Subject: A tenor trombone for our orchestral players

We sell to orchestral and conservatoire players and want a large-bore Bb tenor trombone with a thumb-operated F attachment. We expect to sell 1,500 a year. We are aiming for a factory cost of about 1,500 dollars each, with modest tooling.

Players bring their own mouthpieces as well as using ours. These have the standard large shank: 12.5 mm at the tip, 1:20 taper on the diameter, 25 mm engaged. The pitch is A = 440 Hz. Players need at least 35 cents of flattening from the sharpest setting, and the F side must adjust separately. With the thumb down, every semitone to low C must be in reach.

The left hand holds the instrument through a three-hour rehearsal, so it may weigh no more than 2.5 kg ready to play. Hands differ, so the player must be able to set the angle between slide and bell without tools. Nothing may slide off while it is carried. For our case, it must pack with no piece longer than 920 mm.

The thumb works in fast passages. In its natural place it should need no more than 8 N. An excited player will press much harder, so allow for 40 N anywhere on the thumb's surface without damage.

Breath condenses inside, and the player must be able to let the water out during a few bars' rest. Expect damp, sweaty hands, and years of daily use with ordinary slide oil and grease.

**Design reasoning**

**How much tube, and how far the arm goes**

I start with the air path. The large-bore class means a slide bore near 13.9 mm, and I pair it with a 216 mm bell. Along the centre line, in millimetres, mouthpiece and upper slide take 794, the crook 160, the lower slide 824, the valve about 24, the neck and main tuning slide 436, and the bell 508. That makes 2.75 m.

Seven positions are six semitones, so the path must grow by 41.4%, or 1,137 mm. The slide counts twice, which gives 569 mm of travel. F lies five semitones below Bb and needs 33.5% more tube. My loop comes to 921 mm, and 921/2,746 is 0.335. Low C on the F side then asks for 614 mm of slide, and for 614 x 1.0204 = 627 mm when the instrument is flattened by 35 cents. A stroke of 610 mm would fall 11 cents short there, so I settle on 627 mm. The slide tubes are long enough for that, and a short neck keeps the air path at 2.75 m.

**Where the F loop goes**

A loop folded up inside the length of the main bow is compact, but it needs more bends. One long U, open behind the bell section, sticks out 134 mm further and makes that section 796 mm long. The case allows 920 mm, so the compact wrap buys nothing I need. The open loop lies 26 mm to one side of the main tubes, so each tuning slide pulls without meeting the other.

In one piece the instrument would be 1,282 mm long, so it has to divide. The slide section alone is 846 mm from its tenon to the rubber tip. The joint is a 1:20 taper drawn in by a nut on a 21 mm thread. A plain screwed joint would fix the angle between slide and bell, but a taper wedges at any angle, and it seals too.

The slide can't run parallel to the bell. With the tube lines 114 mm apart, the bell's rim would cut 2 mm into the lower slide tube. Leaning the slide 4.5 degrees away opens that to a 29 mm gap.

**The slide that must seal and still run free**

If the tubes touched along their whole length they would drag. Only the last 100 mm of each inner tube, the stocking, is full size: 15.0 mm over its chrome in a 15.2 mm bore. The 0.1 mm gap a side is sealed by the wet film. At full stroke the outer tubes still cover 50 mm of the inner ones.

The inner tubes are nickel silver, ground down behind the stocking and chromed. The outer tubes are 5/8 inch brass with sized bores. Walls near 0.35 mm suit drawn stock. With 0.25 mm walls the two outer tubes would be about 50 g lighter, but they would need special drawing, and the cost aim decides for stock.

There is no outward stop, because the slide must come off for cleaning. A lock ring on the upper barrel carries a hook that passes in front of a lug on the outer slide, and a quarter turn frees it. A greased O-ring keeps the ring where it is set. Felt cushions take the inward knock. On the crook, a sprung key with a cork pad covers a drain nipple, and one finger opens it.

**A quarter turn under the thumb**

A piston pushed directly must travel at least its own 14 mm port plus a wall. A rotor needs 90 degrees, which a lever gives for about 11 mm at the middle of the thumb paddle. I choose the rotor.

Two 14 mm passages back to back with a 2.4 mm web would need 30.4 mm. I keep the rotor at 28 mm and let the casing form the outer wall, so each passage narrows to 12.8 mm at its middle. That costs some freedom of blowing and saves mass. The rotor touches only at its 8 mm journals and its thrust shoulders. Its body clears the casing by 0.03 mm a side, and oil seals that gap.

The lever's axis lies across the rotor's, so the link between them has a ball joint at each end. The lever turns 29 degrees. A torsion spring of 1 mm wire gives 63 Nmm at rest and 100 Nmm at the end. Pressing square to the paddle, 19 mm from the pivot, the thumb feels 3.3 to 5.3 N.

For the hard press I size for 50 N at the paddle's low end:
- The 14 x 2.5 mm paddle sees 50 x 43.6 / 14.6 = 149 MPa.
- The lever's thumb arm is twisted by 50 x 45.6 = 2,280 Nmm. At 7 x 4 mm that is 85 MPa in shear. At 5 mm wide it would be 129 MPa, and nickel silver softened by brazing yields in shear near 100, and in bending near 170.
- The link's arm mainly bends, by up to 50 x 26 = 1,300 Nmm with the thumb at the paddle's outer edge, so 5 x 4 mm is enough at 78 MPa.

**Tubes that bend, and one that widens**

The crook, F bow and both branches are bent from one size of tube, 16 mm outside and 14.3 mm bore, and the valve's turned knuckles match it. The tubes could have thinner walls, but then each would have to be filled before bending and emptied after. At 0.85 mm they bend unfilled. The cost aim decides this, and the mass limit leaves room for it.

The main bow widens from 16 to 23 mm. Bent and expanded in one piece, it needs an expanding die of its own. I press two half shells of 0.6 mm brass instead. A welded butt would boil zinc out of the brass and leave pores in an airtight wall, so the seams are silver brazed. A braze wants a lap, and each seam is a scarf 2.2 mm high, hidden within the wall.

The bell is one 0.5 mm sheet, folded, brazed along a seam, then hammered and spun, with its rim rolled over a wire. A flat disc would have to be drawn into a bell half a metre long and only 24 mm across at its small end.

Ferrules, receivers, barrels, rotor and casing are turned. Brace flanges are cut from sheet and formed to their tubes, which gives the solder a broad lap. Saddles and water key are wax cast. The grips, hand braces and tuning sleeves, which hands and grease rub, are nickel silver. Springs and pivots are stainless. Outside brass is lacquered, apart from the greased tuning legs, the silver-plated mouthpiece and the nickel-plated water key. I buy the pan-head screws, the link rod with its ball ends and nuts, and the O-ring.

**Hot work first**

1. Silver braze the knuckles to the casing, the bow halves, the barrels and brace sockets to the slide's two roots, and the flanges to their posts.
2. Soft solder the bell section in a jig, with the slide nut already captive on its receiver.
3. Soft solder both tuning slides with their legs standing in their sleeves.
4. Solder the outer slide. Sweat the inner tubes into their roots, stand them in the finished outer slide, and solder the brace rod last, so that the tubes set parallel.
5. Buff and lacquer. Then fit the rotor, stops, lever, link, cushions, lock and water key.

**Against the brief**

- Mouthpiece: met, 1:20 over 25 mm, down to 12.5 mm at the tip.
- Mass, 2.5 kg: met at 2.2 kg, but heavy for its class because of the slide and bent tubes.
- Longest piece, 920 mm: met, 846 mm.
- Flattening, 35 cents: met by length. A 40 mm pull adds 80 mm, or 50 cents. The F slide pulls 80 mm on its own.
- Pitch at A = 440: to be tested. I estimate that partials 2 to 8 lie within about 55 cents of each other, and players will have to judge that. If they reject it, the taper of the leadpipe or the bell must change.
- Low C: in reach by length but with no stroke to spare, so to be tested. It needs 614 mm with both tuning slides home and 627 mm when flattened by 35 cents, which is the whole stroke. With the pitch a full 50 cents down it is 3 cents short. Should playing ask for more, the slide tubes must be lengthened, for which the case leaves 74 mm, and the neck shortened to keep the pitch.
- Thumb, 8 N: 5.3 N from the spring at the paddle's middle, with friction to be tested. At the paddle's inner edge it rises to 8.3 N.
- 40 N press: the sums above cover paddle and lever at 50 N, but not the local stress at the small hole in the thumb arm where the spring hooks in. To be tested there, at the soft-soldered saddle, and along the link to the rubber stops.
- Angle without tools: the nut is turned by hand, but it is smooth, and the taper must then be twisted free. To be tested with damp hands; if they slip, the nut needs a knurl.
- Nothing slides off: the lock holds the hand slide. The tuning slides rely on grease and the mouthpiece on its taper, to be tested.
- Water: one finger drains the hand slide, with the time to be tested. The F loop has no key and is emptied by pulling its slide. Where that takes longer than a few bars, the F bow needs a key too.
- Damp and years of use: to be tested, the lacquer against sweat, the lever spring for life, and the rotor and slide for wear.
- Cost: not costed. Parts, labour and tooling must be priced at 1,500 a year against the 1,500 dollars. Stock slide tube, one size of bent tube and the pressed bow serve it.

Some margins are thin. The lever spring's fatigue factor is about 1.2. The lever's end play is 0.2 mm, about as much as its parts scatter, so each hub must be faced to suit its saddle. The lock hook clears the grip by only 0.4 mm, so it is checked when the lock is set. The water key has 0.4 mm of end play, because its hub and saddle stay as cast. Both tuning slides are held by grease alone and pull out past their range. That stays open: if either creeps when carried, its legs need less than their present 0.04 mm of play.

design.py (build123d, millimetres) builds the pieces and their assembly, and ends with product, the parts list, where each made piece names the folder of its shop programs. Its other words: bodies: what moves as one, the first standing still; joins: how the copies of a body hold; joints: a tree, each at 0 in the pose drawn; after: joints that move first; holds_by: the pair that keeps a setting, or hand, or load; loose: taken away before the rest moves; stops: copies that meet at the end of a range; loops: pins that close a linkage; springs: their two ends; order: each copy with the way it comes from, and how far; show: about six seconds of the product at work; stands: false if it is held, hung or bolted down; comes_out: pulls right out; yearly: how many are made in a year; spec: the ratings, loads, sizes and flows of such a product. Part 1 of 2:

FILE: design.py
"""Bb/F tenor trombone with an open-wrap F attachment and one rotary valve.

The instrument is laid out about the valve's axis: x forward along the bell, z toward the bell, y away from the valve cap.
"""
from dataclasses import dataclass
from functools import cache
from math import acos, asin, atan2, ceil, cos, degrees, hypot, radians, sin, sqrt, tan

from build123d import *


PLAY, SEAM = 0.1, 0.03  # solder: on a diameter, and under a saddle
GREASE = 0.04  # play of a tuning leg in its sleeve
FINE = 0.75  # pitch of the cap, nut and lock ring threads
TAPER = 1 / 20  # on the diameter: large-shank trombone mouthpiece, and the tenon
TILT, HEIGHT = 40, 653.5

# Bell section
PORT = 12  # the knuckles run this far off the valve's axis
MAIN_SPAN, F_SPAN = 114, 92
F_BACK, F_RISE = 26, 7
NECK_LINE, BELL_LINE = (0, -PORT), (0, MAIN_SPAN - PORT)
F_LOW, F_HIGH = (F_BACK, F_RISE), (F_BACK, F_RISE + F_SPAN)
TUBE, TUBE_BORE = 16, 14.3  # crook, F bow, branches and knuckles; stock tube, thick enough to bend unfilled
TUBE_WALL = round((TUBE - TUBE_BORE) / 2, 2)
SMALL, LARGE, LEG_WALL = 16, 23, 0.45  # the main tuning legs
SMALL_FERRULE, LARGE_FERRULE, FERRULE = 18.5, 25.5, 17
FERRULE_L, BOW_FERRULE_L, BODY_FERRULE_L = 12.5, 21, 18
BOW_X, BODY_X, FRONT_X = -166.5, -93.5, 36  # the three braces
SLEEVE_X, LEG_X = BOW_X + BOW_FERRULE_L / 2, BOW_X + 0.2
BOW_STRAIGHT, BOW_WALL, LEG_L = 14.5, 0.6, 71
SCARF, SCARF_GAP = 2.2, 0.05  # the lap along both seams of the main bow, and its room for the silver
BELL_WALL, BELL_STUB, RIM_WIRE, RIM_CURL, RIM_SLOPE = 0.5, 10, 2.5, 280, 65
BELL = [(24, BELL_STUB), (26.6, 96), (29.8, 156), (33.2, 216), (38, 276), (44, 336), (51, 376), (58.5, 406), (70.5, 430),
        (84.5, 448), (107, 466), (140, 484), (170, 496), (212, 508)]  # outside diameter, distance from the small end
F_LEG, F_SLEEVE = 15, 16
F_BOW_X, F_MOUTH_X, F_LOW_X, F_HIGH_X = -331.5, -216, -103, -48.5  # joints along the F loop
F_BRACE_X, F_BRACE_D, STAY_X, STAY_D = (-203, -130), 8, -127, 4
MAIN_PULL, F_PULL = 40, 80

# Braces
ROD, ROD_L, SOCKET, FLANGE_T, FLANGE_W, STAY_W = 9.5, 72, 11, 0.6, 12, 8.5

# Valve; its own z points toward the cap
CASING, ROTOR, JOURNAL, SQUARE, PORT_D, WEB = 32, 28, 8, 4, 14, 2.4
CHAMBER, FLOOR, MOUTH, PLATE_SEAT, PASSAGE_R = 10, -16, 15, 29, 30
ROTOR_PLAY, JOURNAL_PLAY, END_PLAY, THRUST_D, THRUST_H = 0.06, 0.02, 0.06, 10, 0.3  # the rotor touches only at its journals and thrust shoulders
KNUCKLE_L, KNUCKLE_SINK = 12, 0.8  # each knuckle sinks into a ball seat in the casing
MARK_W, MARK_DEPTH = 1, 0.3  # witness marks under the cap
ARM_Z, ARM_T, ARM_W, CRANK, CRANK_REST, SWING = FLOOR - 0.6, 4, 5, 11, 45, 90
STOP_T, STOP_D, STOP_R, STOP_SCREW_R = 3, 4, 10.5, 11
BALL_D, BALL_W, EYE_D, EYE_W, EYE_L, LINK_ROD = 5.5, 6, 8, 3, 10, 30  # the link's ends

# Thumb lever
PIVOT = Vector(44.5, -7, 20)  # the lever's underside, on its axle
LEVER_T, HUB_L, POST_D = 4, 13.6, 6.5
LEVER_W, THUMB_W, BOSS_D, HUB_D = 5, 7, 8.4, 5  # the link's arm and the thumb's, for 50 N against the stop
AXLE, AXLE_THREAD, AXLE_PILOT, AXLE_TIP, AXLE_L = 3, 2.5, 1.8, 4, 21.1  # the shank bears in both posts, so the thread carries no side load
LEVER_KNEE, LEVER_TAIL, LEVER_ELBOW, LEVER_TIP = (7, 12), (3, 31), (5, -14), (5, -22)  # the lever's outline
PADDLE_T, PADDLE_W, PADDLE_END, PADDLE_Y, PADDLE_Z = 2.5, 14, 5, -19, 4
SADDLE_T = 1.2

# Hand slide; s runs along it from the valve's inlet
SLIDE_LEAN, SLIDE_TURN, SLIDE_SPAN, STROKE = 4.5, 106, 100, 627  # the seventh position lies at 570, low C on the F side at 614, or at the end when flattened by 35 cents
BORE, INNER, STOCKING, STOCKING_L = 13.9, 14.6, 14.96, 100  # before 0.02 of chrome, which leaves the stocking 0.1 a side
OUTER, OUTER_BORE, GRIP, ROOT, RECEIVER = 5 / 8 * 25.4, 15.2, 17, 17, 17.5  # both slide tubes have 0.35 walls, a little heavy, to suit mandrel-drawn stock
RECEIVER_S, TENON_S, NUT_S, SOCKET_S, THREAD_S = 6, 46, 69.5, 74, 75.5
NUT_L, NUT_D, NUT_LIP, JOINT_THREAD, TENON_TIP = 12, 24, 2, 21, 14.7
MOUTH_S, INNER_S, BARREL_S, INNER_END_S = 90, 115, 111, 820
ROOT_S, ROOT_PLAY = INNER_S + 25, 0.05  # the socket of each inner tube
MOUTHPIECE_L, SHANK_TIP, SHANK_L = 85, 12.5, INNER_S - MOUTH_S
BARREL_D, BARREL_BORE, BARREL_L, RING_D, RING_L, CUSHION_T = 20.6, 18, 44.5, 25.5, 7, 3
OUTER_S, RING_S = ROOT_S + CUSHION_T, BARREL_S + BARREL_L - RING_L
INNER_BRACE_S, OUTER_BRACE_S, LUG_S, SHORT_GRIP_S, LONG_GRIP_S, CROOK_S = 103.5, 170.5, 164.5, 198, 249, 823.5
LUG_D, HOOK_T, HOOK_W, HOOK_SEAT, UNLOCK = 4, 1.5, 5, 12, -90  # a left-hand thread, so that the hook opens away from the brace
RELIEF, O_RING, O_CORD, O_SQUEEZE, O_LEAD = 1.5, 20, 1, 0.1, 1.2  # an O-ring in silicone grease brakes the lock ring, which turns with 3 N
CROOK_R, CROOK_STUB = 37.5, 8.5

# Water key; angles round the crook's first bend, heights from its centre line
SADDLE_AT, NIPPLE_AT, KEY_H, KEY_FOOT, KEY_BASE, NIPPLE_H, DRAIN = 30, 56, 14.5, 6, 9.3, 10.5, 4
KEY_T, KEY_HUB, KEY_TAIL, KEY_RISE, KEY_EAR, KEY_LIFT = 2.4, 5.2, 19, 12, 2.8, 26.3
KEY_PIN, KEY_THREAD, KEY_PIN_L, KEY_ROOT = 2.5, 2, 13, 4.8
KEY_PLAY = 0.4  # endwise, since the key's hub and the saddle's ears are both left as cast
PAD_D, PAD_T, PAD_SQUEEZE = 7, 3, 0.3
KEY_REACH, KEY_SIDE = CROOK_R * sin(radians(NIPPLE_AT - SADDLE_AT)), CROOK_R * (1 - cos(radians(NIPPLE_AT - SADDLE_AT)))
KEY_HALF = KEY_SIDE + KEY_T / 2
KEY_SADDLE_W = 2 * (KEY_HALF + KEY_EAR) + KEY_PLAY


# ---------------------------------------------------------------- shared forms
@dataclass
class Round:
    """A turned form. Profiles are (diameter, z) in rising z; a third number is the radius of an arc that ends there, + bulging outward."""
    outside: list
    inside: list = ()
    grooves: list = ()  # outside: diameter, from, to
    reliefs: list = ()  # inside
    thread: tuple = ()  # male, diameter, from, to, and the pitch if it is not FINE


def plain(d, z0, z1, edge=0):
    return [(d - 2 * edge, z0), (d, z0 + edge), (d, z1 - edge), (d - 2 * edge, z1)] if edge else [(d, z0), (d, z1)]


def turned(form):
    inside = form.inside or plain(0, form.outside[0][1], form.outside[-1][1])
    with BuildPart() as part:
        with BuildSketch(Plane.XZ):
            with BuildLine():
                for profile in (form.outside, inside):
                    for a, b in zip(profile, profile[1:]):
                        ends = (a[0] / 2, a[1]), (b[0] / 2, b[1])
                        RadiusArc(*ends, -b[2]) if len(b) == 3 else Line(*ends)
                for a, b in ((form.outside[0], inside[0]), (form.outside[-1], inside[-1])):
                    if a[:2] != b[:2]:
                        Line((a[0] / 2, a[1]), (b[0] / 2, b[1]))
            make_face()
            for cuts, side in ((form.grooves, Align.MIN), (form.reliefs, Align.MAX)):
                for d, z0, z1 in cuts:
                    with Locations((d / 2, z0)):
                        Rectangle(d / 2, z1 - z0, align=(side, Align.MIN), mode=Mode.SUBTRACT)
        revolve(axis=Axis.Z)
    return part.part


def tube(d, bore, length):
    with BuildPart() as part:
        with BuildSketch():
            Circle(d / 2)
            if bore:
                Circle(bore / 2, mode=Mode.SUBTRACT)
        extrude(amount=length)
    return part.part


def walk(route):
    """The edges of a bent centre line that starts along z and bends toward x, and the place where it ends."""
    at, edges = Location(), []
    for word, size, *more in route:
        if word == "TURN":
            at = at * Rot(0, 0, size)
        elif word == "FEED":
            edges.append(Edge.make_line(at.position, (at := at * Pos(0, 0, size)).position))
        else:
            radius, pitch = (*more, 0)[:2]
            arcs = ceil(size / 90)
            places = [at * Pos(radius, pitch * a / 360, 0) * Rot(0, a, 0) * Pos(-radius, 0, 0) for a in (size * k / arcs / 2 for k in range(2 * arcs + 1))]
            edges += [Edge.make_three_point_arc(*[p.position for p in places[k:k + 3]]) for k in range(0, 2 * arcs, 2)]
            at = places[-1]
    return edges, at


def bent(route, d, bore=0, width=0):
    """Tube, wire or, with a width, flat strip along a route."""
    path = Wire(walk(route)[0])
    with BuildPart() as part:
        with BuildSketch():
            Rectangle(d, width) if width else Circle(d / 2)
            if bore:
                Circle(bore / 2, mode=Mode.SUBTRACT)
        sweep(path=path)
    return part.part


def coped(blank, *seats):
    """Hollows the ends of a post to sit on tubes that lie along x: (radius, z of the tube's axis, lean)."""
    with BuildPart() as part:
        add(blank)
        for radius, z, lean in seats:
            with Locations((0, 0, z)):
                Cylinder(radius, 40, rotation=(0, 90 + lean, 0), mode=Mode.SUBTRACT)
    return part.part


def frame(origin, z, x):
    return Plane(origin, x, z).location


def along(x, line, way=1):
    return frame((x, *line), (way, 0, 0), (0, 0, 1))


def slide(s, across=0):
    return SLIDE * Pos(across, 0, s)


SLIDE = Pos(PORT, 0, -PORT) * Rot(0, SLIDE_LEAN, 0) * along(0, (0, 0)) * Rot(0, 0, SLIDE_TURN)
VALVE = Plane.XZ.location
FLIP = Rot(180, 0, 0)
X, Y, Z = Vector(1, 0, 0), Vector(0, 1, 0), Vector(0, 0, 1)


# ---------------------------------------------------------------- bell
@cache
def bell_line():
    """The middle of the bell's wall, up to where the rim rolls back."""
    points = [Vector((d - BELL_WALL) / 2, z) for d, z in BELL]
    flare = Edge.make_spline(points, [Vector(0, 1), Vector(0, 1).rotate(Axis.Z, -RIM_SLOPE)])
    return Edge.make_line((points[0].X, 0), points[0]), flare


def bell_wall(z):
    """The bell's outside diameter and half angle, z from its small end."""
    flare = bell_line()[1]
    point = flare.find_intersection_points(Axis((0, z, 0), (1, 0, 0)))[0]
    way = flare.tangent_at(point)
    return 2 * point.X + BELL_WALL, degrees(atan2(way.X, way.Y))


RIM_R = (RIM_WIRE + BELL_WALL) / 2 + SEAM
RIM_CENTRE = bell_line()[1] @ 1 + (bell_line()[1] % 1).rotate(Axis.Z, -90) * RIM_R


def make_bell(rolled=True):
    # One sheet, folded, brazed along a seam, hammered and spun on a mandrel; the seam is rolled flush
    stub, flare = bell_line()
    with BuildPart() as part:
        with BuildSketch(Plane.XZ):
            with BuildLine():
                add([stub, flare])
                if rolled:
                    JernArc(flare @ 1, flare % 1, RIM_R, -RIM_CURL)
                else:
                    PolarLine(flare @ 1, RIM_R * radians(RIM_CURL), direction=flare % 1)
            trace(line_width=BELL_WALL)
        revolve(axis=Axis.Z)
    return part.part


def make_rim_wire():
    with BuildPart() as part:
        Torus(RIM_CENTRE.X, RIM_WIRE / 2)
    return part.part


# ---------------------------------------------------------------- ferrules
def ferrule(d, length, rear, front):
    """Centred on the joint of two tubes, with a line turned near each end."""
    half = length / 2
    bore = plain(rear + PLAY, -half, half) if rear == front else plain(rear + PLAY, -half, 0) + plain(front + PLAY, 0, half)
    return Round(plain(d, -half, half, 0.2), bore, [(d - 0.25, z, z + 0.5) for z in (1 - half, half - 1.5)])


PLAIN_FERRULE = ferrule(FERRULE, FERRULE_L, TUBE, TUBE)
STEP_FERRULE = ferrule(FERRULE, FERRULE_L, F_LEG, TUBE)
SMALL_BOW_FERRULE = ferrule(SMALL_FERRULE, BOW_FERRULE_L, SMALL, SMALL)
LARGE_BOW_FERRULE = ferrule(LARGE_FERRULE, BOW_FERRULE_L, LARGE, LARGE)
NECK_FERRULE = ferrule(SMALL_FERRULE, BODY_FERRULE_L, SMALL, SMALL + 1)
BELL_FERRULE = ferrule(LARGE_FERRULE, BODY_FERRULE_L, LARGE + 1, BELL[0][0])
SLEEVE_RING, SMALL_RING, LARGE_RING = [Round(plain(d + rise, 0, 1.8), plain(d + PLAY, 0, 1.8)) for d, rise in ((F_SLEEVE, 2), (SMALL + 1, 2.5), (LARGE + 1, 2.5))]


def make_ferrule(): return turned(PLAIN_FERRULE)
def make_step_ferrule(): return turned(STEP_FERRULE)
def make_small_bow_ferrule(): return turned(SMALL_BOW_FERRULE)
def make_large_bow_ferrule(): return turned(LARGE_BOW_FERRULE)
def make_neck_ferrule(): return turned(NECK_FERRULE)
def make_bell_ferrule(): return turned(BELL_FERRULE)
def make_sleeve_ring(): return turned(SLEEVE_RING)
def make_small_ring(): return turned(SMALL_RING)
def make_large_ring(): return turned(LARGE_RING)


# ---------------------------------------------------------------- straight tubes: diameter, bore, length
def leg(d, bore, length):
    """A tuning leg, with a lead-in at the end that enters its sleeve."""
    return Round(plain(d - GREASE, 0, length - 1) + [(d - 0.3, length)], plain(bore, 0, length))


def grip(length):
    """A sleeve over the outer tube, with a line turned near its front end."""
    return Round(plain(GRIP, 0, length), plain(GRIP - 1, 0, length), [(GRIP - 0.25, length - 2, length - 1.5)])


SMALL_LEG, LARGE_LEG = [leg(d, d - 2 * LEG_WALL, LEG_L) for d in (SMALL, LARGE)]
SMALL_SLEEVE, LARGE_SLEEVE = [(d + 1, d, BODY_X - SLEEVE_X) for d in (SMALL, LARGE)]
F_LEG_TUBE = leg(F_LEG, TUBE_BORE, F_LOW_X - F_BOW_X)
LOWER_F_SLEEVE, UPPER_F_SLEEVE = [(F_SLEEVE, F_LEG, x - F_MOUTH_X) for x in (F_LOW_X, F_HIGH_X)]
OUTER_TUBE = (OUTER, OUTER_BORE, CROOK_S - OUTER_S)
SHORT_GRIP, LONG_GRIP = [grip(s - OUTER_S) for s in (SHORT_GRIP_S, LONG_GRIP_S)]
BRACE_ROD = (ROD, ROD - 1, ROD_L)
CUSHION = (BARREL_BORE, INNER - 0.4, CUSHION_T)


def make_small_leg(): return turned(SMALL_LEG)
def make_large_leg(): return turned(LARGE_LEG)
def make_small_sleeve(): return tube(*SMALL_SLEEVE)
def make_large_sleeve(): return tube(*LARGE_SLEEVE)
def make_f_leg(): return turned(F_LEG_TUBE)
def make_lower_f_sleeve(): return tube(*LOWER_F_SLEEVE)
def make_upper_f_sleeve(): return tube(*UPPER_F_SLEEVE)
def make_outer_tube(): return tube(*OUTER_TUBE)
def make_short_grip(): return turned(SHORT_GRIP)
def make_long_grip(): return turned(LONG_GRIP)
def make_brace_rod(): return tube(*BRACE_ROD)
def make_cushion(): return tube(*CUSHION)


# ---------------------------------------------------------------- bows and branches
def u_bend(span, radius, stub):
    # The crown is straight, for the bender's clamp
    return [("FEED", stub), ("BEND", 90, radius), ("FEED", span - 2 * radius), ("BEND", 90, radius), ("FEED", stub)]


def tangent(ahead, aside, radius):
    """The bend and the straight after it that reach a point."""
    reach = hypot(ahead, aside - radius)
    return degrees(atan2(aside - radius, ahead) + asin(radius / reach)), sqrt(reach ** 2 - radius ** 2)


VALVE_JOINT = PORT + KNUCKLE_L
JOG_R, JOG_STUB, JOG_RUN, BRANCH_R, BRANCH_STUB = 25, 17, 51, 30, 8
JOG = Vector(0, F_BACK, F_RISE - PORT)
JOG_ANGLE, JOG_STRAIGHT = tangent(JOG_RUN, JOG.length, 2 * JOG_R)
BRANCH_ANGLE, BRANCH_RUN = tangent(F_HIGH[1] - VALVE_JOINT - BRANCH_STUB, F_BACK, BRANCH_R)
CROOK = u_bend(SLIDE_SPAN, CROOK_R, CROOK_STUB)
F_BOW = u_bend(F_SPAN, 33.5, 8.5)
LOWER_BRANCH = [("FEED", JOG_STUB), ("BEND", JOG_ANGLE, JOG_R), ("FEED", JOG_STRAIGHT), ("TURN", 180), ("BEND", JOG_ANGLE, JOG_R),
                ("FEED", -F_LOW_X - VALVE_JOINT - JOG_STUB - JOG_RUN)]
UPPER_BRANCH = [("FEED", BRANCH_STUB), ("BEND", BRANCH_ANGLE, BRANCH_R), ("FEED", BRANCH_RUN - BRANCH_R), ("TURN", 90), ("BEND", 90, BRANCH_R),
                ("FEED", PORT - BRANCH_R - F_HIGH_X)]


def make_f_bow(): return bent(F_BOW, TUBE, TUBE_BORE)
def make_lower_branch(): return bent(LOWER_BRANCH, TUBE, TUBE_BORE)
def make_upper_branch(): return bent(UPPER_BRANCH, TUBE, TUBE_BORE)


CROOK_TURN = Pos(CROOK_R, 0, CROOK_STUB)
KEY_SEAT, NIPPLE_SEAT = [CROOK_TURN * Rot(0, a, 0) * frame((-CROOK_R, 0, 0), (0, 1, 0), (0, 0, 1)) for a in (SADDLE_AT, NIPPLE_AT)]


def make_crook():
    with BuildPart() as part:
        add(bent(CROOK, TUBE, TUBE_BORE))
        with Locations(NIPPLE_SEAT * Pos(0, 0, TUBE / 2)):
            Hole(DRAIN / 2, 2)
    return part.part


def bow_radius(angle):
    return (SMALL + (LARGE - SMALL) * angle / 180) / 2


def bow_loft(section, straight):
    """A half circle that widens from the small leg to the large, with straight ends. A section's x lies across the bow's plane."""
    with BuildPart() as part:
        for angle in range(0, 181, 15):
            with BuildSketch(Plane(Rot(0, 0, angle) * frame((MAIN_SPAN / 2, 0, 0), (0, 1, 0), (0, 0, 1)))):
                section(bow_radius(angle))
        loft()
        extrude(part.faces().filter_by(Plane.XZ), amount=straight)
    return part.part


def scarf_width(radius, z, side):
    """How far the scarf of the near (-1) or far (1) half lies from the tube's centre line; it slants through the wall from bore to skin."""
    bore, skin = [sqrt(r ** 2 - (SCARF / 2) ** 2) for r in (radius - BOW_WALL, radius)]
    return (bore + skin - side * SCARF_GAP) / 2 + (skin - bore) * z / SCARF


def bow_half(side):
    def wedge(radius):
        edge = [(z, scarf_width(radius, z, side)) for z in (-0.75 * SCARF, LARGE)]
        Polygon(*[(z, -width) for z, width in edge], *edge[::-1], align=None)

    with BuildPart() as part:
        add(bow_loft(Circle, BOW_STRAIGHT))
        add(bow_loft(lambda radius: Circle(radius - BOW_WALL), BOW_STRAIGHT + 3), mode=Mode.SUBTRACT)
        add(bow_loft(wedge, BOW_STRAIGHT + 3), mode=Mode.INTERSECT if side > 0 else Mode.SUBTRACT)
    return part.part


def make_near_bow_half(): return bow_half(-1)
def make_far_bow_half(): return bow_half(1)


NECK_L = -BODY_X - VALVE_JOINT
GOOSENECK = Round(plain(F_LEG, 0, 8) + plain(SMALL, NECK_L - 10, NECK_L), plain(F_LEG - 2 * LEG_WALL, 0, NECK_L / 2) + [(SMALL - 2 * LEG_WALL, NECK_L)])


def make_gooseneck(): return turned(GOOSENECK)


# ---------------------------------------------------------------- braces
@dataclass
class Foot:
    """Where a brace meets a tube: the tube's diameter, the flange, and the socket's reach from the tube's axis."""
    host: float
    length: float
    reach: float = 0
    lean: float = 0
    width: float = FLANGE_W
    tip: float = 1.6
    thick: float = FLANGE_T

    @property
    def seat(self):
        return self.host / 2 + self.thick + 2 * SEAM

    @property
    def diamond(self):
        half = [(self.length / 2, -self.tip / 2), (self.length / 2, self.tip / 2), (1.5, self.width / 2), (-1.5, self.width / 2)]
        return half + [(-x, -y) for x, y in half]


BELL_AT_BRACE, BELL_SLOPE = bell_wall(FRONT_X - BODY_X)
INNER_FOOT = Foot(ROOT, 14, 30, width=13, tip=6, thick=1.2)  # the left hand carries the instrument by this brace
OUTER_FOOT, F_FOOT = Foot(GRIP, 22, 30), Foot(F_SLEEVE, 22)
SMALL_FOOT, LARGE_FOOT = Foot(SMALL_FERRULE, 15, 29), Foot(LARGE_FERRULE, 15, 34)
RECEIVER_FOOT, BELL_FOOT = Foot(RECEIVER, 28, 27, SLIDE_LEAN), Foot(BELL_AT_BRACE, 36, 39, -BELL_SLOPE)
STAY_FOOT, WIDE_STAY_FOOT = Foot(SMALL + 1, 16, width=STAY_W), Foot(LARGE + 1, 16, width=STAY_W)
GUARD_FOOT = Foot(TUBE, 20, width=STAY_W)

def flange(foot):
    """A diamond laid on its tube, which runs along x, and thickened outward."""
    with BuildSketch() as diamond:
        Polygon(*foot.diamond, align=None)
    crest = Edge.make_circle(foot.host / 2 + SEAM, Plane.YZ.offset(-foot.length), 0, 180)
    seat = Face.extrude(crest, (2 * foot.length, 0, 0)) & Solid.extrude(diamond.face(), (0, 0, foot.host))
    with BuildPart() as part:
        thicken(seat, foot.thick, normal_override=(0, 0, 1))
    return part.part


def socket(foot):
    return coped(tube(SOCKET, ROD + PLAY, foot.reach), (foot.seat, 0, foot.lean))

def make_inner_flange(): return flange(INNER_FOOT)
def make_outer_flange(): return flange(OUTER_FOOT)
def make_f_flange(): return flange(F_FOOT)
def make_small_flange(): return flange(SMALL_FOOT)
def make_large_flange(): return flange(LARGE_FOOT)
def make_receiver_flange(): return flange(RECEIVER_FOOT)
def make_bell_flange(): return flange(BELL_FOOT)
def make_stay_flange(): return flange(STAY_FOOT)
def make_wide_stay_flange(): return flange(WIDE_STAY_FOOT)
def make_guard(): return flange(GUARD_FOOT)
def make_inner_socket(): return socket(INNER_FOOT)
def make_outer_socket(): return socket(OUTER_FOOT)
def make_small_socket(): return socket(SMALL_FOOT)
def make_large_socket(): return socket(LARGE_FOOT)
def make_receiver_socket(): return socket(RECEIVER_FOOT)
def make_bell_socket(): return socket(BELL_FOOT)


LOW_WAY, HIGH_WAY = Vector(0, *F_LOW) - Vector(0, *NECK_LINE), Vector(0, *F_HIGH) - Vector(0, *BELL_LINE)
STAY_SHIFT = (SMALL + 1 - F_SLEEVE) / 2  # the same flange lies on the slightly thinner F sleeves
F_BRACE = (F_BRACE_D, F_BRACE_D - 1.5, F_SPAN, F_FOOT, F_FOOT)
LOWER_STAY = (STAY_D, 0, LOW_WAY.length + STAY_SHIFT, STAY_FOOT, STAY_FOOT)
UPPER_STAY = (STAY_D, 0, HIGH_WAY.length + STAY_SHIFT, WIDE_STAY_FOOT, STAY_FOOT)


def post(d, bore, span, near, far):
    return coped(tube(d, bore, span), (near.seat, 0, 0), (far.seat, span, 0))


def make_f_brace(): return post(*F_BRACE)
def make_lower_stay(): return post(*LOWER_STAY)
def make_upper_stay(): return post(*UPPER_STAY)


# ---------------------------------------------------------------- valve
CASING_TOP = MOUTH - 0.2  # the bearing plate stands proud, so that the cap clamps it on its shoulder
CASING_FORM = Round(
    plain(JOURNAL + 3, FLOOR - 0.5, FLOOR) + plain(CASING, FLOOR, CASING_TOP, 0.5),
    plain(JOURNAL, FLOOR - 0.5, -CHAMBER) + plain(ROTOR, -CHAMBER, CHAMBER) + plain(PLATE_SEAT, CHAMBER, CASING_TOP),
    grooves=[(CASING - 1.1, CHAMBER - RELIEF, CHAMBER)], thread=(True, CASING, CHAMBER, CASING_TOP))
SPINDLE, SPINDLE_END, SPINDLE_TOP = JOURNAL - JOURNAL_PLAY, ARM_Z - ARM_T + 0.3, MOUTH + 0.5
THRUST_Z, ROTOR_END = CHAMBER - END_PLAY / 2, CHAMBER - THRUST_H
ROTOR_FORM = Round(plain(SPINDLE, SPINDLE_END, -THRUST_Z) + plain(THRUST_D, -THRUST_Z, -ROTOR_END) + plain(ROTOR - ROTOR_PLAY, -ROTOR_END, ROTOR_END, 0.2)
                   + plain(THRUST_D, ROTOR_END, THRUST_Z) + plain(SPINDLE, THRUST_Z, SPINDLE_TOP))
BEARING_PLATE = Round(plain(PLATE_SEAT + 0.02, CHAMBER, MOUTH, 0.3), plain(JOURNAL, CHAMBER, MOUTH))
CAP_D, CAP_TOP, DOME_D = 35, MOUTH + 1.5, 12
CAP = Round(
    [(CAP_D - 0.6, CHAMBER), (CAP_D, CHAMBER + 0.3), (CAP_D, CAP_TOP - 0.7), (CAP_D - 1.4, CAP_TOP, 0.7), (DOME_D, CAP_TOP), (DOME_D, CAP_TOP + 1), (0, CAP_TOP + 4, 7.5)],
    plain(CASING, CHAMBER, MOUTH) + plain(JOURNAL + 1, MOUTH, CAP_TOP + 0.5) + plain(0, CAP_TOP + 0.5, CAP_TOP + 4),
    reliefs=[(CASING + 0.2, MOUTH - RELIEF, MOUTH)], thread=(False, CASING, CHAMBER, MOUTH - RELIEF))
NOSE_D = 4.5  # the open nose of a knuckle's blank, which the cope takes away
KNUCKLE = Round(*[[(NOSE_D, -sqrt(d ** 2 - NOSE_D ** 2) / 2), (d, 0, d / 2), (d, KNUCKLE_L)] for d in (TUBE, TUBE_BORE)])
STOP_SCREWS = [(-STOP_SCREW_R, 0), (0, -STOP_SCREW_R)]  # the casing's own x and y run through its ports
STOP_THREAD, ARM_THREAD, STOP_TAP, ARM_TAP = 2, 2.5, 4, 7
KNUCKLE_SEAT = Round([(0, -(TUBE + PLAY) / 2), (TUBE + PLAY, 0, (TUBE + PLAY) / 2), (TUBE + PLAY, KNUCKLE_L)], [(0, -(TUBE + PLAY) / 2), (0, KNUCKLE_L)])
PORTS = VALVE * Rot(0, 0, CRANK_REST)
KNUCKLES = [along(-PORT, NECK_LINE, -1), frame((-PORT, 0, PORT), -X, -Z), frame((PORT, 0, PORT), Z, -X)]
INLET = SLIDE * Rot(0, 0, -SLIDE_TURN)
KNUCKLE_SEATS = [PORTS.inverse() * at for at in (*KNUCKLES, INLET)]
# The plate's mark lines up with the casing's notch, and one of the journal's two with the plate's at each stop: angle, from and to radius, height
CASING_MARKS, PLATE_MARKS = [(0, ROTOR / 2, CASING / 2 + 1, CASING_TOP)], [(0, JOURNAL / 2 - 1, CASING / 2, MOUTH)]
ROTOR_MARKS = [(CRANK_REST - turn, 1.5, JOURNAL / 2 + 1, SPINDLE_TOP) for turn in (0, SWING)]


def marked(blank, marks):
    with BuildPart() as part:
        add(blank)
        for angle, near, far, z in marks:
            with BuildSketch(Plane.XY.offset(z).rotated((0, 0, angle))):
                SlotCenterPoint(((near + far) / 2, 0), (far, 0), MARK_W)
            extrude(amount=-MARK_DEPTH, mode=Mode.SUBTRACT)
    return part.part


def drive(across, heading=0):
    """The corners of the rotor's drive: a square with a fifth flat toward the crank, so that the stop arm fits one way only."""
    corners = [(22.5, 22.5), (90, 45), (180, 45), (270, 45), (-22.5, 22.5)]
    return [Vector(across / 2 / cos(radians(half)), 0).rotate(Axis.Z, heading + angle) for angle, half in corners]


def make_casing():
    with BuildPart() as part:
        add(marked(turned(CASING_FORM), CASING_MARKS))
        for turn in ((90, 0, 0), (0, 90, 0)):
            Cylinder(PORT_D / 2, 2 * CASING, rotation=turn, mode=Mode.SUBTRACT)
        with Locations(*KNUCKLE_SEATS):
            add(turned(KNUCKLE_SEAT), mode=Mode.SUBTRACT)
        with Locations(*[Pos(*p, FLOOR) * FLIP for p in STOP_SCREWS]):
            Hole(STOP_THREAD / 2, STOP_TAP)
    return part.part


def casing_axis(lean):
    """Where the casing's axis lies in a knuckle's own x and z."""
    return Vector(PORT, 0, -PORT).rotate(Axis.Y, lean)


def make_knuckle(lean=0):
    with BuildPart() as part:
        add(turned(KNUCKLE))
        with Locations(casing_axis(lean)):
            Cylinder(CASING / 2 - KNUCKLE_SINK, 2 * TUBE, rotation=(90, 0, 0), mode=Mode.SUBTRACT)
    return part.part


def make_inlet_knuckle(): return make_knuckle(SLIDE_LEAN)


PASSAGE_Y = WEB / 2 + PORT_D / 2 + PASSAGE_R  # each passage curves about a line this far from the axis


def make_rotor():
    with BuildPart() as part:
        add(marked(turned(ROTOR_FORM), ROTOR_MARKS))
        for side in (1, -1):
            with BuildSketch(Plane.YZ):
                with Locations((side * (WEB / 2 + PORT_D), 0)):
                    SlotOverall(2 * PORT_D, PORT_D)
            revolve(axis=Axis((0, side * PASSAGE_Y, 0), (0, 0, 1)), mode=Mode.SUBTRACT)
        with BuildSketch(Plane.XY.offset(ARM_Z)):
            Circle(JOURNAL)
            Polygon(*drive(SQUARE - 0.03, CRANK_REST), align=None, mode=Mode.SUBTRACT)
        extrude(amount=-ARM_T, mode=Mode.SUBTRACT)
        with Locations(Pos(0, 0, SPINDLE_END) * FLIP):
            Hole(ARM_THREAD / 2, ARM_TAP)
    return part.part


def make_bearing_plate(): return marked(turned(BEARING_PLATE), PLATE_MARKS)
def make_valve_cap(): return turned(CAP)


def stop_arm_outline():
    with BuildSketch() as sketch:
        Circle(5)
        SlotCenterPoint((CRANK / 2, 0), (CRANK, 0), ARM_W)
        fillet(sketch.vertices().filter_by_position(Axis.X, 1, CRANK / 2), 1)
    return sketch.sketch


def make_stop_arm():
    with BuildPart() as part:
        with BuildSketch():
            add(stop_arm_outline())
            Polygon(*drive(SQUARE), align=None, mode=Mode.SUBTRACT)
            with Locations((CRANK, 0)):
                Circle(ARM_THREAD / 2, mode=Mode.SUBTRACT)
        extrude(amount=ARM_T)
    return part.part


STOP_OFF = (ARM_W + STOP_D) / 2  # a bumper's centre from the arm's centre line, at its stop
STOP_BUMPERS = [(STOP_R, -STOP_OFF), (-STOP_OFF, STOP_R)]
STOP_SCREW_HOLE = 2.4


def stop_plate_outline():
    with BuildSketch() as sketch:
        Circle(CASING / 2 - 0.5)
        Circle(6, mode=Mode.SUBTRACT)
        with Locations((1 - STOP_OFF, 1 - STOP_OFF)):
            Rectangle(CASING, CASING, align=Align.MIN, mode=Mode.SUBTRACT)
        with Locations(*STOP_BUMPERS):
            Circle(STOP_D / 2 - 0.35, mode=Mode.SUBTRACT)
    return sketch.sketch


def make_stop_plate():
    with BuildPart() as part:
        with BuildSketch():
            add(stop_plate_outline())
            with Locations(*STOP_SCREWS):
                Circle(STOP_SCREW_HOLE / 2, mode=Mode.SUBTRACT)
        extrude(amount=STOP_T)
    return part.part


def make_stop_bumper(): return tube(STOP_D, 0, ARM_T)


# ---------------------------------------------------------------- torsion springs
@dataclass
class Spring:
    """A leg, a left-hand coil, an arm and a hook. It is fitted wound tighter by its preload, in degrees, and tighter still in use."""
    wire: float
    radius: float
    wound: int
    preload: float
    leg: float
    arm: float
    hook: float

    @property
    def route(self):
        return [("FEED", self.leg), ("BEND", self.wound, self.radius, -1.1 * self.wire, -self.preload), ("FEED", self.arm),
                ("TURN", -90), ("BEND", 90, 2 * self.wire), ("FEED", self.hook)]

    def place(self, heading):
        """Its coil on the z axis, wound down from z = 0, with the leg running in along the heading."""
        return Rot(0, 0, heading) * frame((-self.leg, -self.radius, 0), (1, 0, 0), (0, 1, 0))


LEVER_SPRING = Spring(1, 3.4, 6 * 360 + 55, 51, 7, 6.3, 4)
KEY_SPRING = Spring(1, 3.5, 5 * 360 + 195, 42, 6.2, 6.2, 2)  # 3.5 N on the tail lifts the pad


def make_lever_spring(): return bent(LEVER_SPRING.route, LEVER_SPRING.wire)
def make_key_spring(): return bent(KEY_SPRING.route, KEY_SPRING.wire)


# ---------------------------------------------------------------- thumb lever and link
TO_PIVOT = Vector(PIVOT.X - FRONT_X, PIVOT.Y)
SADDLE_R = ROD / 2 + SEAM + SADDLE_T
LEG_HEADING = degrees(atan2(TO_PIVOT.Y, TO_PIVOT.X) - asin((SADDLE_R + LEVER_SPRING.wire / 2 + LEVER_SPRING.radius) / TO_PIVOT.length))
LEVER_SPRING_AT = Pos(0, 0, HUB_L - 0.7) * LEVER_SPRING.place(LEG_HEADING)
LEVER_HOOK = (LEVER_SPRING_AT * walk(LEVER_SPRING.route)[1]).position
HOOK_HOLE = LEVER_SPRING.wire + 0.1
POST_X = HUB_L / 2 + POST_D / 2 - 0.4  # each post has a flat toward the hub
AXLE_SEAT = HUB_L / 2 + 0.1 + AXLE_PILOT  # the axle's shoulder, below the middle of the hub
LEVER_HUB = Round(plain(HUB_D, 0, HUB_L), plain(AXLE, 0, HUB_L))
PADDLE = [("FEED", 9), ("BEND", 32, 4.5), ("FEED", 32), ("TURN", 180), ("BEND", 14, 4.5), ("FEED", 15)]


def lever_outline():
    with BuildSketch() as sketch:
        SlotArc(Edge.make_three_point_arc((0, 0), LEVER_KNEE, LEVER_TAIL), LEVER_W)
        for a, b in ((Vector(), Vector(LEVER_ELBOW)), (Vector(LEVER_ELBOW), Vector(LEVER_TIP))):
            SlotCenterPoint((a + b) / 2, b, THUMB_W)
        Circle(BOSS_D / 2)
        with Locations(LEVER_TAIL):
            Circle(3.2)
    return sketch.sketch


def make_lever():
    with BuildPart() as part:
        with BuildSketch():
            add(lever_outline())
            for at, d in (((0, 0), HUB_D + PLAY), (LEVER_TAIL, ARM_THREAD), ((LEVER_HOOK.X, LEVER_HOOK.Y), HOOK_HOLE)):
                with Locations(at):
                    Circle(d / 2, mode=Mode.SUBTRACT)
        extrude(amount=LEVER_T)
    return part.part


def make_lever_hub(): return turned(LEVER_HUB)


def make_paddle():
    with BuildPart() as part:
        add(bent(PADDLE, PADDLE_T, width=PADDLE_W))
        fillet([e for e in part.edges().filter_by(GeomType.LINE) if abs(e.length - PADDLE_T) < 0.01], PADDLE_END)
    return part.part


def make_lever_saddle(drilled=True):
    """It lies on the brace along x; two ball-topped posts carry the axle."""
    with BuildPart() as part:
        with BuildSketch(Plane.YZ):
            Circle(SADDLE_R)
        extrude(amount=POST_X + 9, both=True)
        with BuildSketch():
            with Locations((1.75, -0.2)):
                RectangleRounded(2 * POST_X + POST_D + 4, POST_D + 0.6, 2)
        extrude(amount=SADDLE_R, mode=Mode.INTERSECT)
        with Locations((POST_X, 0, 0), (-POST_X, 0, 0)):
            add(turned(Round([(POST_D, 0), (POST_D, TO_PIVOT.length), (0, TO_PIVOT.length + POST_D / 2, POST_D / 2)])))
        with Locations((0, 0, SADDLE_R + 0.3)):
            Box(HUB_L + 0.2, POST_D, 10, align=(Align.CENTER, Align.CENTER, Align.MIN), mode=Mode.SUBTRACT)
        Cylinder(ROD / 2 + SEAM, 50, rotation=(0, 90, 0), mode=Mode.SUBTRACT)
        if drilled:
            for d, way in ((AXLE, 1), (AXLE_THREAD, -1)):
                with BuildSketch(Plane.YZ.offset(-AXLE_SEAT)):
                    with Locations((0, TO_PIVOT.length)):
                        Circle(d / 2)
                extrude(amount=way * 3 * POST_X, mode=Mode.SUBTRACT)
    return part.part


CRANK_PIN, CRANK_END = [(VALVE * Rot(0, 0, a) * Pos(CRANK, 0, ARM_Z - ARM_T - BALL_W / 2)).position for a in (CRANK_REST, CRANK_REST + SWING)]
TAIL_PIN = PIVOT + Vector(*LEVER_TAIL, -BALL_W / 2)
LINK = TAIL_PIN - CRANK_PIN


def lever_swing():
    """How far the lever turns for the rotor's quarter turn."""
    to, arm = CRANK_END - PIVOT, hypot(*LEVER_TAIL)
    apart, link = hypot(to.X, to.Y), sqrt(LINK.length ** 2 - LINK.Z ** 2)
    return degrees(atan2(to.Y, to.X) - acos((arm ** 2 + apart ** 2 - link ** 2) / (2 * arm * apart)) - atan2(LEVER_TAIL[1], LEVER_TAIL[0]))


# ---------------------------------------------------------------- inner slide and its joint
def tenon_d(s):
    return TENON_TIP + (s - TENON_S) * TAPER


SHANK_D = SHANK_TIP + SHANK_L * TAPER
THROAT, CUP = 7, 25.4
MOUTHPIECE = Round(
    [(31, 0), (38, 3.5, 3.5), (38, 7), (34, 9.5, 2.6), (30.5, 11), (29, 17), (11.5, 34.5, 24), (11.5, 36), (11.8, 40.5, 4), (12.4, 44.5, 4),
     (SHANK_D, 46), (SHANK_D, MOUTHPIECE_L - SHANK_L), (SHANK_TIP, MOUTHPIECE_L)],
    [(30.2, 0), (CUP, 2.5, -2.6), (24.5, 9), (11, 24.5, 26), (THROAT, 31, -12), (THROAT, 50), (11.6, MOUTHPIECE_L)])  # a backbore that a boring bar reaches
MOUTHPIECE_RECEIVER = Round(plain(ROOT, MOUTH_S, ROOT_S, 0.3), [(SHANK_D, MOUTH_S), (SHANK_TIP, INNER_S)] + plain(INNER + ROOT_PLAY, INNER_S, ROOT_S))
LEADPIPE_L, VENTURI, VENTURI_AT = 230, 12.2, 50
# Its mouth clears the shank, and it bears in the inner tube at both ends; the taper is reamed and ground, not drawn
LEADPIPE = Round(plain(BORE - 0.05, 0, 10) + [(VENTURI + 0.9, VENTURI_AT)] + plain(BORE - 0.05, LEADPIPE_L - 10, LEADPIPE_L),
                 [(SHANK_TIP + 0.2, 0), (VENTURI, VENTURI_AT), (VENTURI + 1, LEADPIPE_L)])
TENON = Round(
    [(TENON_TIP, TENON_S), (tenon_d(THREAD_S), THREAD_S)] + plain(JOINT_THREAD, THREAD_S, NUT_S + NUT_L, 0.5) + plain(ROOT, NUT_S + NUT_L, ROOT_S),
    plain(BORE, TENON_S, INNER_S) + plain(INNER + ROOT_PLAY, INNER_S, ROOT_S), thread=(True, JOINT_THREAD, THREAD_S, NUT_S + NUT_L))
SLIDE_RECEIVER = Round(
    plain(RECEIVER, RECEIVER_S, NUT_S + NUT_LIP) + plain(JOINT_THREAD - 1, NUT_S + NUT_LIP, SOCKET_S),
    plain(TUBE + PLAY, RECEIVER_S, KNUCKLE_L) + plain(BORE, KNUCKLE_L, TENON_S - 2) + [(tenon_d(s), s) for s in (TENON_S - 2, SOCKET_S)])
NUT = Round(
    [(NUT_D - 3, NUT_S), (NUT_D, NUT_S + 2.5, 3), (NUT_D, NUT_S + NUT_L - 2), (NUT_D - 1.6, NUT_S + NUT_L, 3)],
    plain(RECEIVER + 0.2, NUT_S, NUT_S + NUT_LIP) + plain(JOINT_THREAD, NUT_S + NUT_LIP, NUT_S + NUT_L),
    reliefs=[(JOINT_THREAD + 0.2, NUT_S + NUT_LIP, THREAD_S)], thread=(False, JOINT_THREAD, THREAD_S, NUT_S + NUT_L))
BARREL_END = RING_S + RING_L
BARREL_BODY = [(ROOT + 1, BARREL_S), (BARREL_D, BARREL_S + 4, 8), (BARREL_D, RING_S - 2), (RING_D - 1.5, RING_S - 0.5), (RING_D - 1.5, RING_S)]
BARREL_INSIDE = plain(ROOT + PLAY, BARREL_S, ROOT_S) + plain(BARREL_BORE, ROOT_S, BARREL_END)
GLAND, GLAND_S, LOCK_THREAD_S = O_RING + 2 * (O_CORD - O_SQUEEZE), RING_S + O_LEAD, RING_S + O_LEAD + RELIEF
UPPER_BARREL = Round(
    BARREL_BODY + plain(GLAND - 0.2, RING_S, GLAND_S) + plain(JOINT_THREAD, GLAND_S, BARREL_END - 0.5) + [(JOINT_THREAD - 1, BARREL_END)], BARREL_INSIDE,
    grooves=[(O_RING, GLAND_S, LOCK_THREAD_S)], thread=(True, JOINT_THREAD, LOCK_THREAD_S, BARREL_END))
LOWER_BARREL = Round(BARREL_BODY + plain(RING_D, RING_S, BARREL_END, 0.5), BARREL_INSIDE)
LOCK_RING = Round(
    plain(RING_D, RING_S, BARREL_END, 0.5),
    [(GLAND + 0.7, RING_S)] + plain(GLAND, GLAND_S, LOCK_THREAD_S) + plain(JOINT_THREAD, LOCK_THREAD_S, BARREL_END),
    thread=(False, JOINT_THREAD, LOCK_THREAD_S, BARREL_END))
HOOK_S = RING_S + 0.5
LOCK_HOOK = [("FEED", LUG_S + LUG_D / 2 + 0.2 - HOOK_T - HOOK_S), ("BEND", 90, 1.5 * HOOK_T), ("FEED", 1.6)]
LOCK_LUG = Round([(LUG_D, GRIP / 2 - 0.5), (LUG_D, HOOK_SEAT - 1.2), (LUG_D - 1.2, HOOK_SEAT - 0.6, 0.6)])
INNER_L = INNER_END_S - INNER_S
# The stocking has a lead-in at both ends; the tube behind it is relieved by grinding, not drawn down
INNER_TUBE = Round(plain(INNER, 0, INNER_L - STOCKING_L - 3) + plain(STOCKING, INNER_L - STOCKING_L, INNER_L - 1.5) + [(STOCKING - 0.6, INNER_L)], plain(BORE, 0, INNER_L))


def make_mouthpiece(): return turned(MOUTHPIECE)
def make_mouthpiece_receiver(): return turned(MOUTHPIECE_RECEIVER)
def make_leadpipe(): return turned(LEADPIPE)
def make_tenon(): return turned(TENON)
def make_slide_receiver(): return turned(SLIDE_RECEIVER)
def make_slide_nut(): return turned(NUT)
def make_upper_barrel(): return turned(UPPER_BARREL)
def make_lower_barrel(): return turned(LOWER_BARREL)
def make_inner_tube(): return turned(INNER_TUBE)
def make_lock_hook(): return bent(LOCK_HOOK, HOOK_T, width=HOOK_W)
def make_lock_lug(): return coped(turned(LOCK_LUG), (GRIP / 2 + SEAM, 0, 0))


def make_lock_ring():
    """The hook lies in a slot along it."""
    with BuildPart() as part:
        add(turned(LOCK_RING))
        with Locations((0, HOOK_SEAT, RING_S)):
            Box(HOOK_W + PLAY, HOOK_T, RING_L, align=(Align.CENTER, Align.MIN, Align.MIN), mode=Mode.SUBTRACT)
    return part.part


# ---------------------------------------------------------------- guard and water key
TIP_Z, TIP_L = 10, 12

TIP_PIN, TIP_BARB, TIP_SEAT = 5, 6, 7  # the pin's head keeps the wet rubber on
GUARD_PIN = Round(plain(7, TUBE / 2 - 0.3, TIP_Z) + plain(TIP_PIN, TIP_Z, TIP_Z + 2.5) + plain(TIP_BARB, TIP_Z + 3, TIP_Z + 5) + [(TIP_BARB - 4, TIP_Z + TIP_SEAT, 2)])

BUMPER = Round([(10.5, 0), (10.2, 3), (7, TIP_L - 1.5, 25), (3.5, TIP_L, 2)], plain(TIP_PIN - 0.4, 0, TIP_SEAT) + plain(0, TIP_SEAT, TIP_L))
NIPPLE = Round(plain(DRAIN - PLAY, TUBE_BORE / 2, TUBE / 2) + [(6, TUBE / 2), (6, NIPPLE_H - 1), (3.2, NIPPLE_H)], plain(2.5, TUBE_BORE / 2, NIPPLE_H))
PAD_Z = NIPPLE_H - PAD_SQUEEZE - KEY_H  # the pad's face, from the key's pivot
KEY_TAIL_AT = Pos(-KEY_HUB / 2, 0, 0) * Rot(0, KEY_RISE, 0)


def make_guard_pin(): return coped(turned(GUARD_PIN), (GUARD_FOOT.seat, 0, 0))
def make_bumper(): return turned(BUMPER)
def make_nipple(): return turned(NIPPLE)
def make_key_pad(): return tube(PAD_D, 0, PAD_T)


def crook_under_saddle():
    return Solid.make_torus(CROOK_R, TUBE / 2 + SEAM, Plane((0, CROOK_R, 0)))


def make_key_saddle(drilled=True):
    with BuildPart() as part:
        with BuildSketch(Plane.XY.offset(KEY_FOOT)):
            with Locations((-2, 0)):
                RectangleRounded(11, KEY_SADDLE_W, 1)
        extrude(amount=KEY_BASE - KEY_FOOT)
        with BuildSketch(Plane.XZ):
            with Locations((0, KEY_H - 2.6)):
                SlotCenterToCenter(5.2, 2 * KEY_EAR, rotation=90)
        extrude(amount=KEY_SADDLE_W / 2, both=True)
        with Locations((0, 0, KEY_BASE)):
            Box(10, 2 * KEY_HALF + KEY_PLAY, 10, align=(Align.CENTER, Align.CENTER, Align.MIN), mode=Mode.SUBTRACT)
        add(crook_under_saddle(), mode=Mode.SUBTRACT)
        if drilled:
            for d, way in ((KEY_PIN, 1), (KEY_THREAD, -1)):
                with BuildSketch(Plane.XZ):
                    with Locations((0, KEY_H)):
                        Circle(d / 2)
                extrude(amount=way * KEY_SADDLE_W, mode=Mode.SUBTRACT)
    return part.part


def make_water_key(drilled=True):
    """The pivot lies along y, the pad's cup toward +x, the finger's tail toward -x."""
    with BuildPart() as part:
        with BuildSketch(Plane.XZ):
            Polygon((0, -KEY_ROOT / 2), (KEY_REACH, -1.5), (KEY_REACH, 1), (KEY_REACH - 2, 1.8), (0, KEY_ROOT / 2),
                    (10 - KEY_TAIL, KEY_ROOT / 2), (10 - KEY_TAIL, KEY_T / 2), align=None)
        extrude(amount=KEY_T / 2, both=True)
        with BuildSketch(Plane(KEY_TAIL_AT)):
            Rectangle(KEY_TAIL - 6, KEY_T, align=(Align.MAX, Align.CENTER))
            with Locations((7 - KEY_TAIL, 0)):
                SlotOverall(10, 7)
        extrude(amount=KEY_T / 2, both=True)
        with BuildSketch(Plane.XZ.offset(-KEY_T / 2)):
            Circle(KEY_HUB / 2)
        extrude(amount=2 * KEY_HALF)
        with Locations((KEY_REACH, 0, PAD_Z + PAD_T / 2)):
            add(turned(Round([(PAD_D + 2, 0), (PAD_D + 2, -PAD_Z - PAD_T / 2), (4, 1 - PAD_Z - PAD_T / 2, 5)])))
            Cylinder(PAD_D / 2 + SEAM, PAD_T, mode=Mode.SUBTRACT)
        if drilled:
            with Locations(Plane.XZ):
                Hole(KEY_PIN / 2)
    return part.part


# ---------------------------------------------------------------- pivot screws
def pivot_form(d, length, thread, pitch, tip, key):
    """Headless: a plain shank above z = 0, whose shoulder is drawn tight by the threaded tip, and a pilot hole for the key's socket."""
    core, relief, floor = round(thread - 1.3 * pitch, 1), 0.9, length - 1.5 * key - 0.5
    return Round([(core, -tip), (thread, 0.3 - tip), (thread, 0)] + plain(d - 0.04, 0, length), plain(0, -tip, floor) + plain(key, floor, length),
                 grooves=[(core, -relief, 0)], thread=(True, thread, -tip, -relief, pitch))


LEVER_AXLE = pivot_form(AXLE, AXLE_L, AXLE_THREAD, 0.45, AXLE_TIP, 1.5)
KEY_SCREW = pivot_form(KEY_PIN, KEY_PIN_L, KEY_THREAD, 0.4, KEY_EAR, 1.3)


def pivot_screw(form):
    # A hexagon socket, not a fine slot
    key, top = form.inside[-1]
    with BuildPart() as part:
        add(turned(form))
        with BuildSketch(Plane.XY.offset(top)):
            RegularPolygon(key / 2 + 0.02, 6, major_radius=False)
        extrude(amount=-1.3 * key, mode=Mode.SUBTRACT)
    return part.part


def make_lever_axle(): return pivot_screw(LEVER_AXLE)
def make_key_screw(): return pivot_screw(KEY_SCREW)


# ---------------------------------------------------------------- bought parts
def make_pan_screw(d, length):
    return turned(Round(plain(d, -length, 0) + [(2 * d, 0), (2 * d, 0.5 * d), (0.8 * d, 0.8 * d, d)]))


def make_link_nut():
    with BuildPart() as part:
        with BuildSketch():
            RegularPolygon(2.5, 6, major_radius=False)
            Circle(ARM_THREAD / 2, mode=Mode.SUBTRACT)
        extrude(amount=1.25)
    return part.part


def make_link_ball():
    with BuildPart() as part:
        Sphere(BALL_D / 2)
        Cylinder(1.8, BALL_W)
        Hole(ARM_THREAD / 2 + 0.05)
    return part.part


def make_link_eye():
    with BuildPart() as part:
        Cylinder(EYE_D / 2, EYE_W)
        with BuildSketch(Plane.YZ.offset(EYE_D / 2 - 0.5)):
            Circle(2)
        extrude(amount=EYE_L - EYE_D / 2 + 0.5)
        with Locations(Plane.YZ.offset(EYE_L)):
            Hole(ARM_THREAD / 2, EYE_L - EYE_D / 2 - 0.5)
        Sphere(BALL_D / 2 + 0.03, mode=Mode.SUBTRACT)
    return part.part


# ---------------------------------------------------------------- places
POSE = Pos(0, 0, HEIGHT) * Rot(0, TILT, 0)
SIDES = (SLIDE_SPAN, 0)  # the upper, mouthpiece side of the slide, then the lower
INNER_FEET, OUTER_FEET = [[slide(s, SLIDE_SPAN) * frame((0, 0, 0), -X, Z), slide(s) * frame((0, 0, 0), X, Z)] for s in (INNER_BRACE_S, OUTER_BRACE_S)]
SMALL_FEET = [frame((x, *NECK_LINE), Z, X) for x in (BOW_X, BODY_X)]
LARGE_FEET = [frame((x, *BELL_LINE), -Z, X) for x in (BOW_X, BODY_X)]
RECEIVER_AT = frame((FRONT_X, 0, -PORT - (FRONT_X - PORT) * tan(radians(SLIDE_LEAN))), Z, X)
BELL_AT = frame((FRONT_X, *BELL_LINE), -Z, X)
RODS = [at * Pos(0, 0, foot.reach - lap) for at, foot, lap in ((INNER_FEET[1], INNER_FOOT, 16), (OUTER_FEET[1], OUTER_FOOT, 16),
        (SMALL_FEET[0], SMALL_FOOT, 10), (SMALL_FEET[1], SMALL_FOOT, 10), (RECEIVER_AT, RECEIVER_FOOT, 11))]
F_BRACES = [frame((x, *F_LOW), Z, X) for x in F_BRACE_X]
LOW_STAY_AT, HIGH_STAY_AT = frame((STAY_X, *NECK_LINE), LOW_WAY, X), frame((STAY_X, *BELL_LINE), HIGH_WAY, X)
BOW_AT = frame((BOW_X - BOW_STRAIGHT, 0, MAIN_SPAN / 2 - PORT), Y, -Z)
CROWN = slide(CROOK_S + CROOK_STUB + CROOK_R, SLIDE_SPAN / 2)
KEY_AT = slide(CROOK_S) * KEY_SEAT * Pos(0, KEY_SIDE, KEY_H)
KEY_SPRING_AT = KEY_AT * Plane.XZ.offset(2 * KEY_HALF - KEY_T / 2 - 0.6).location * KEY_SPRING.place(12)
LEVER_AT = Pos(PIVOT)
SADDLE = frame((FRONT_X, 0, PIVOT.Z + HUB_L / 2), TO_PIVOT, Z)
PADDLE_AT = LEVER_AT * frame((LEVER_TIP[0] + (THUMB_W + PADDLE_T) / 2, PADDLE_Y, PADDLE_Z), -Z, X) * walk(PADDLE[:2])[1].inverse()
BALLS = [frame(CRANK_PIN, Y, X), frame(TAIL_PIN, -Z, X)]
EYES = [frame(CRANK_PIN, LINK.cross(Z).cross(LINK).cross(LINK), LINK), frame(TAIL_PIN, LINK.cross(Z).cross(LINK), -LINK)]

if __name__ == "__main__":
    assembly = Compound(children=[
        along(BODY_X, BELL_LINE) * make_bell(),  # Bell
        along(BODY_X + RIM_CENTRE.Y, BELL_LINE) * make_rim_wire(),  # Rim wire
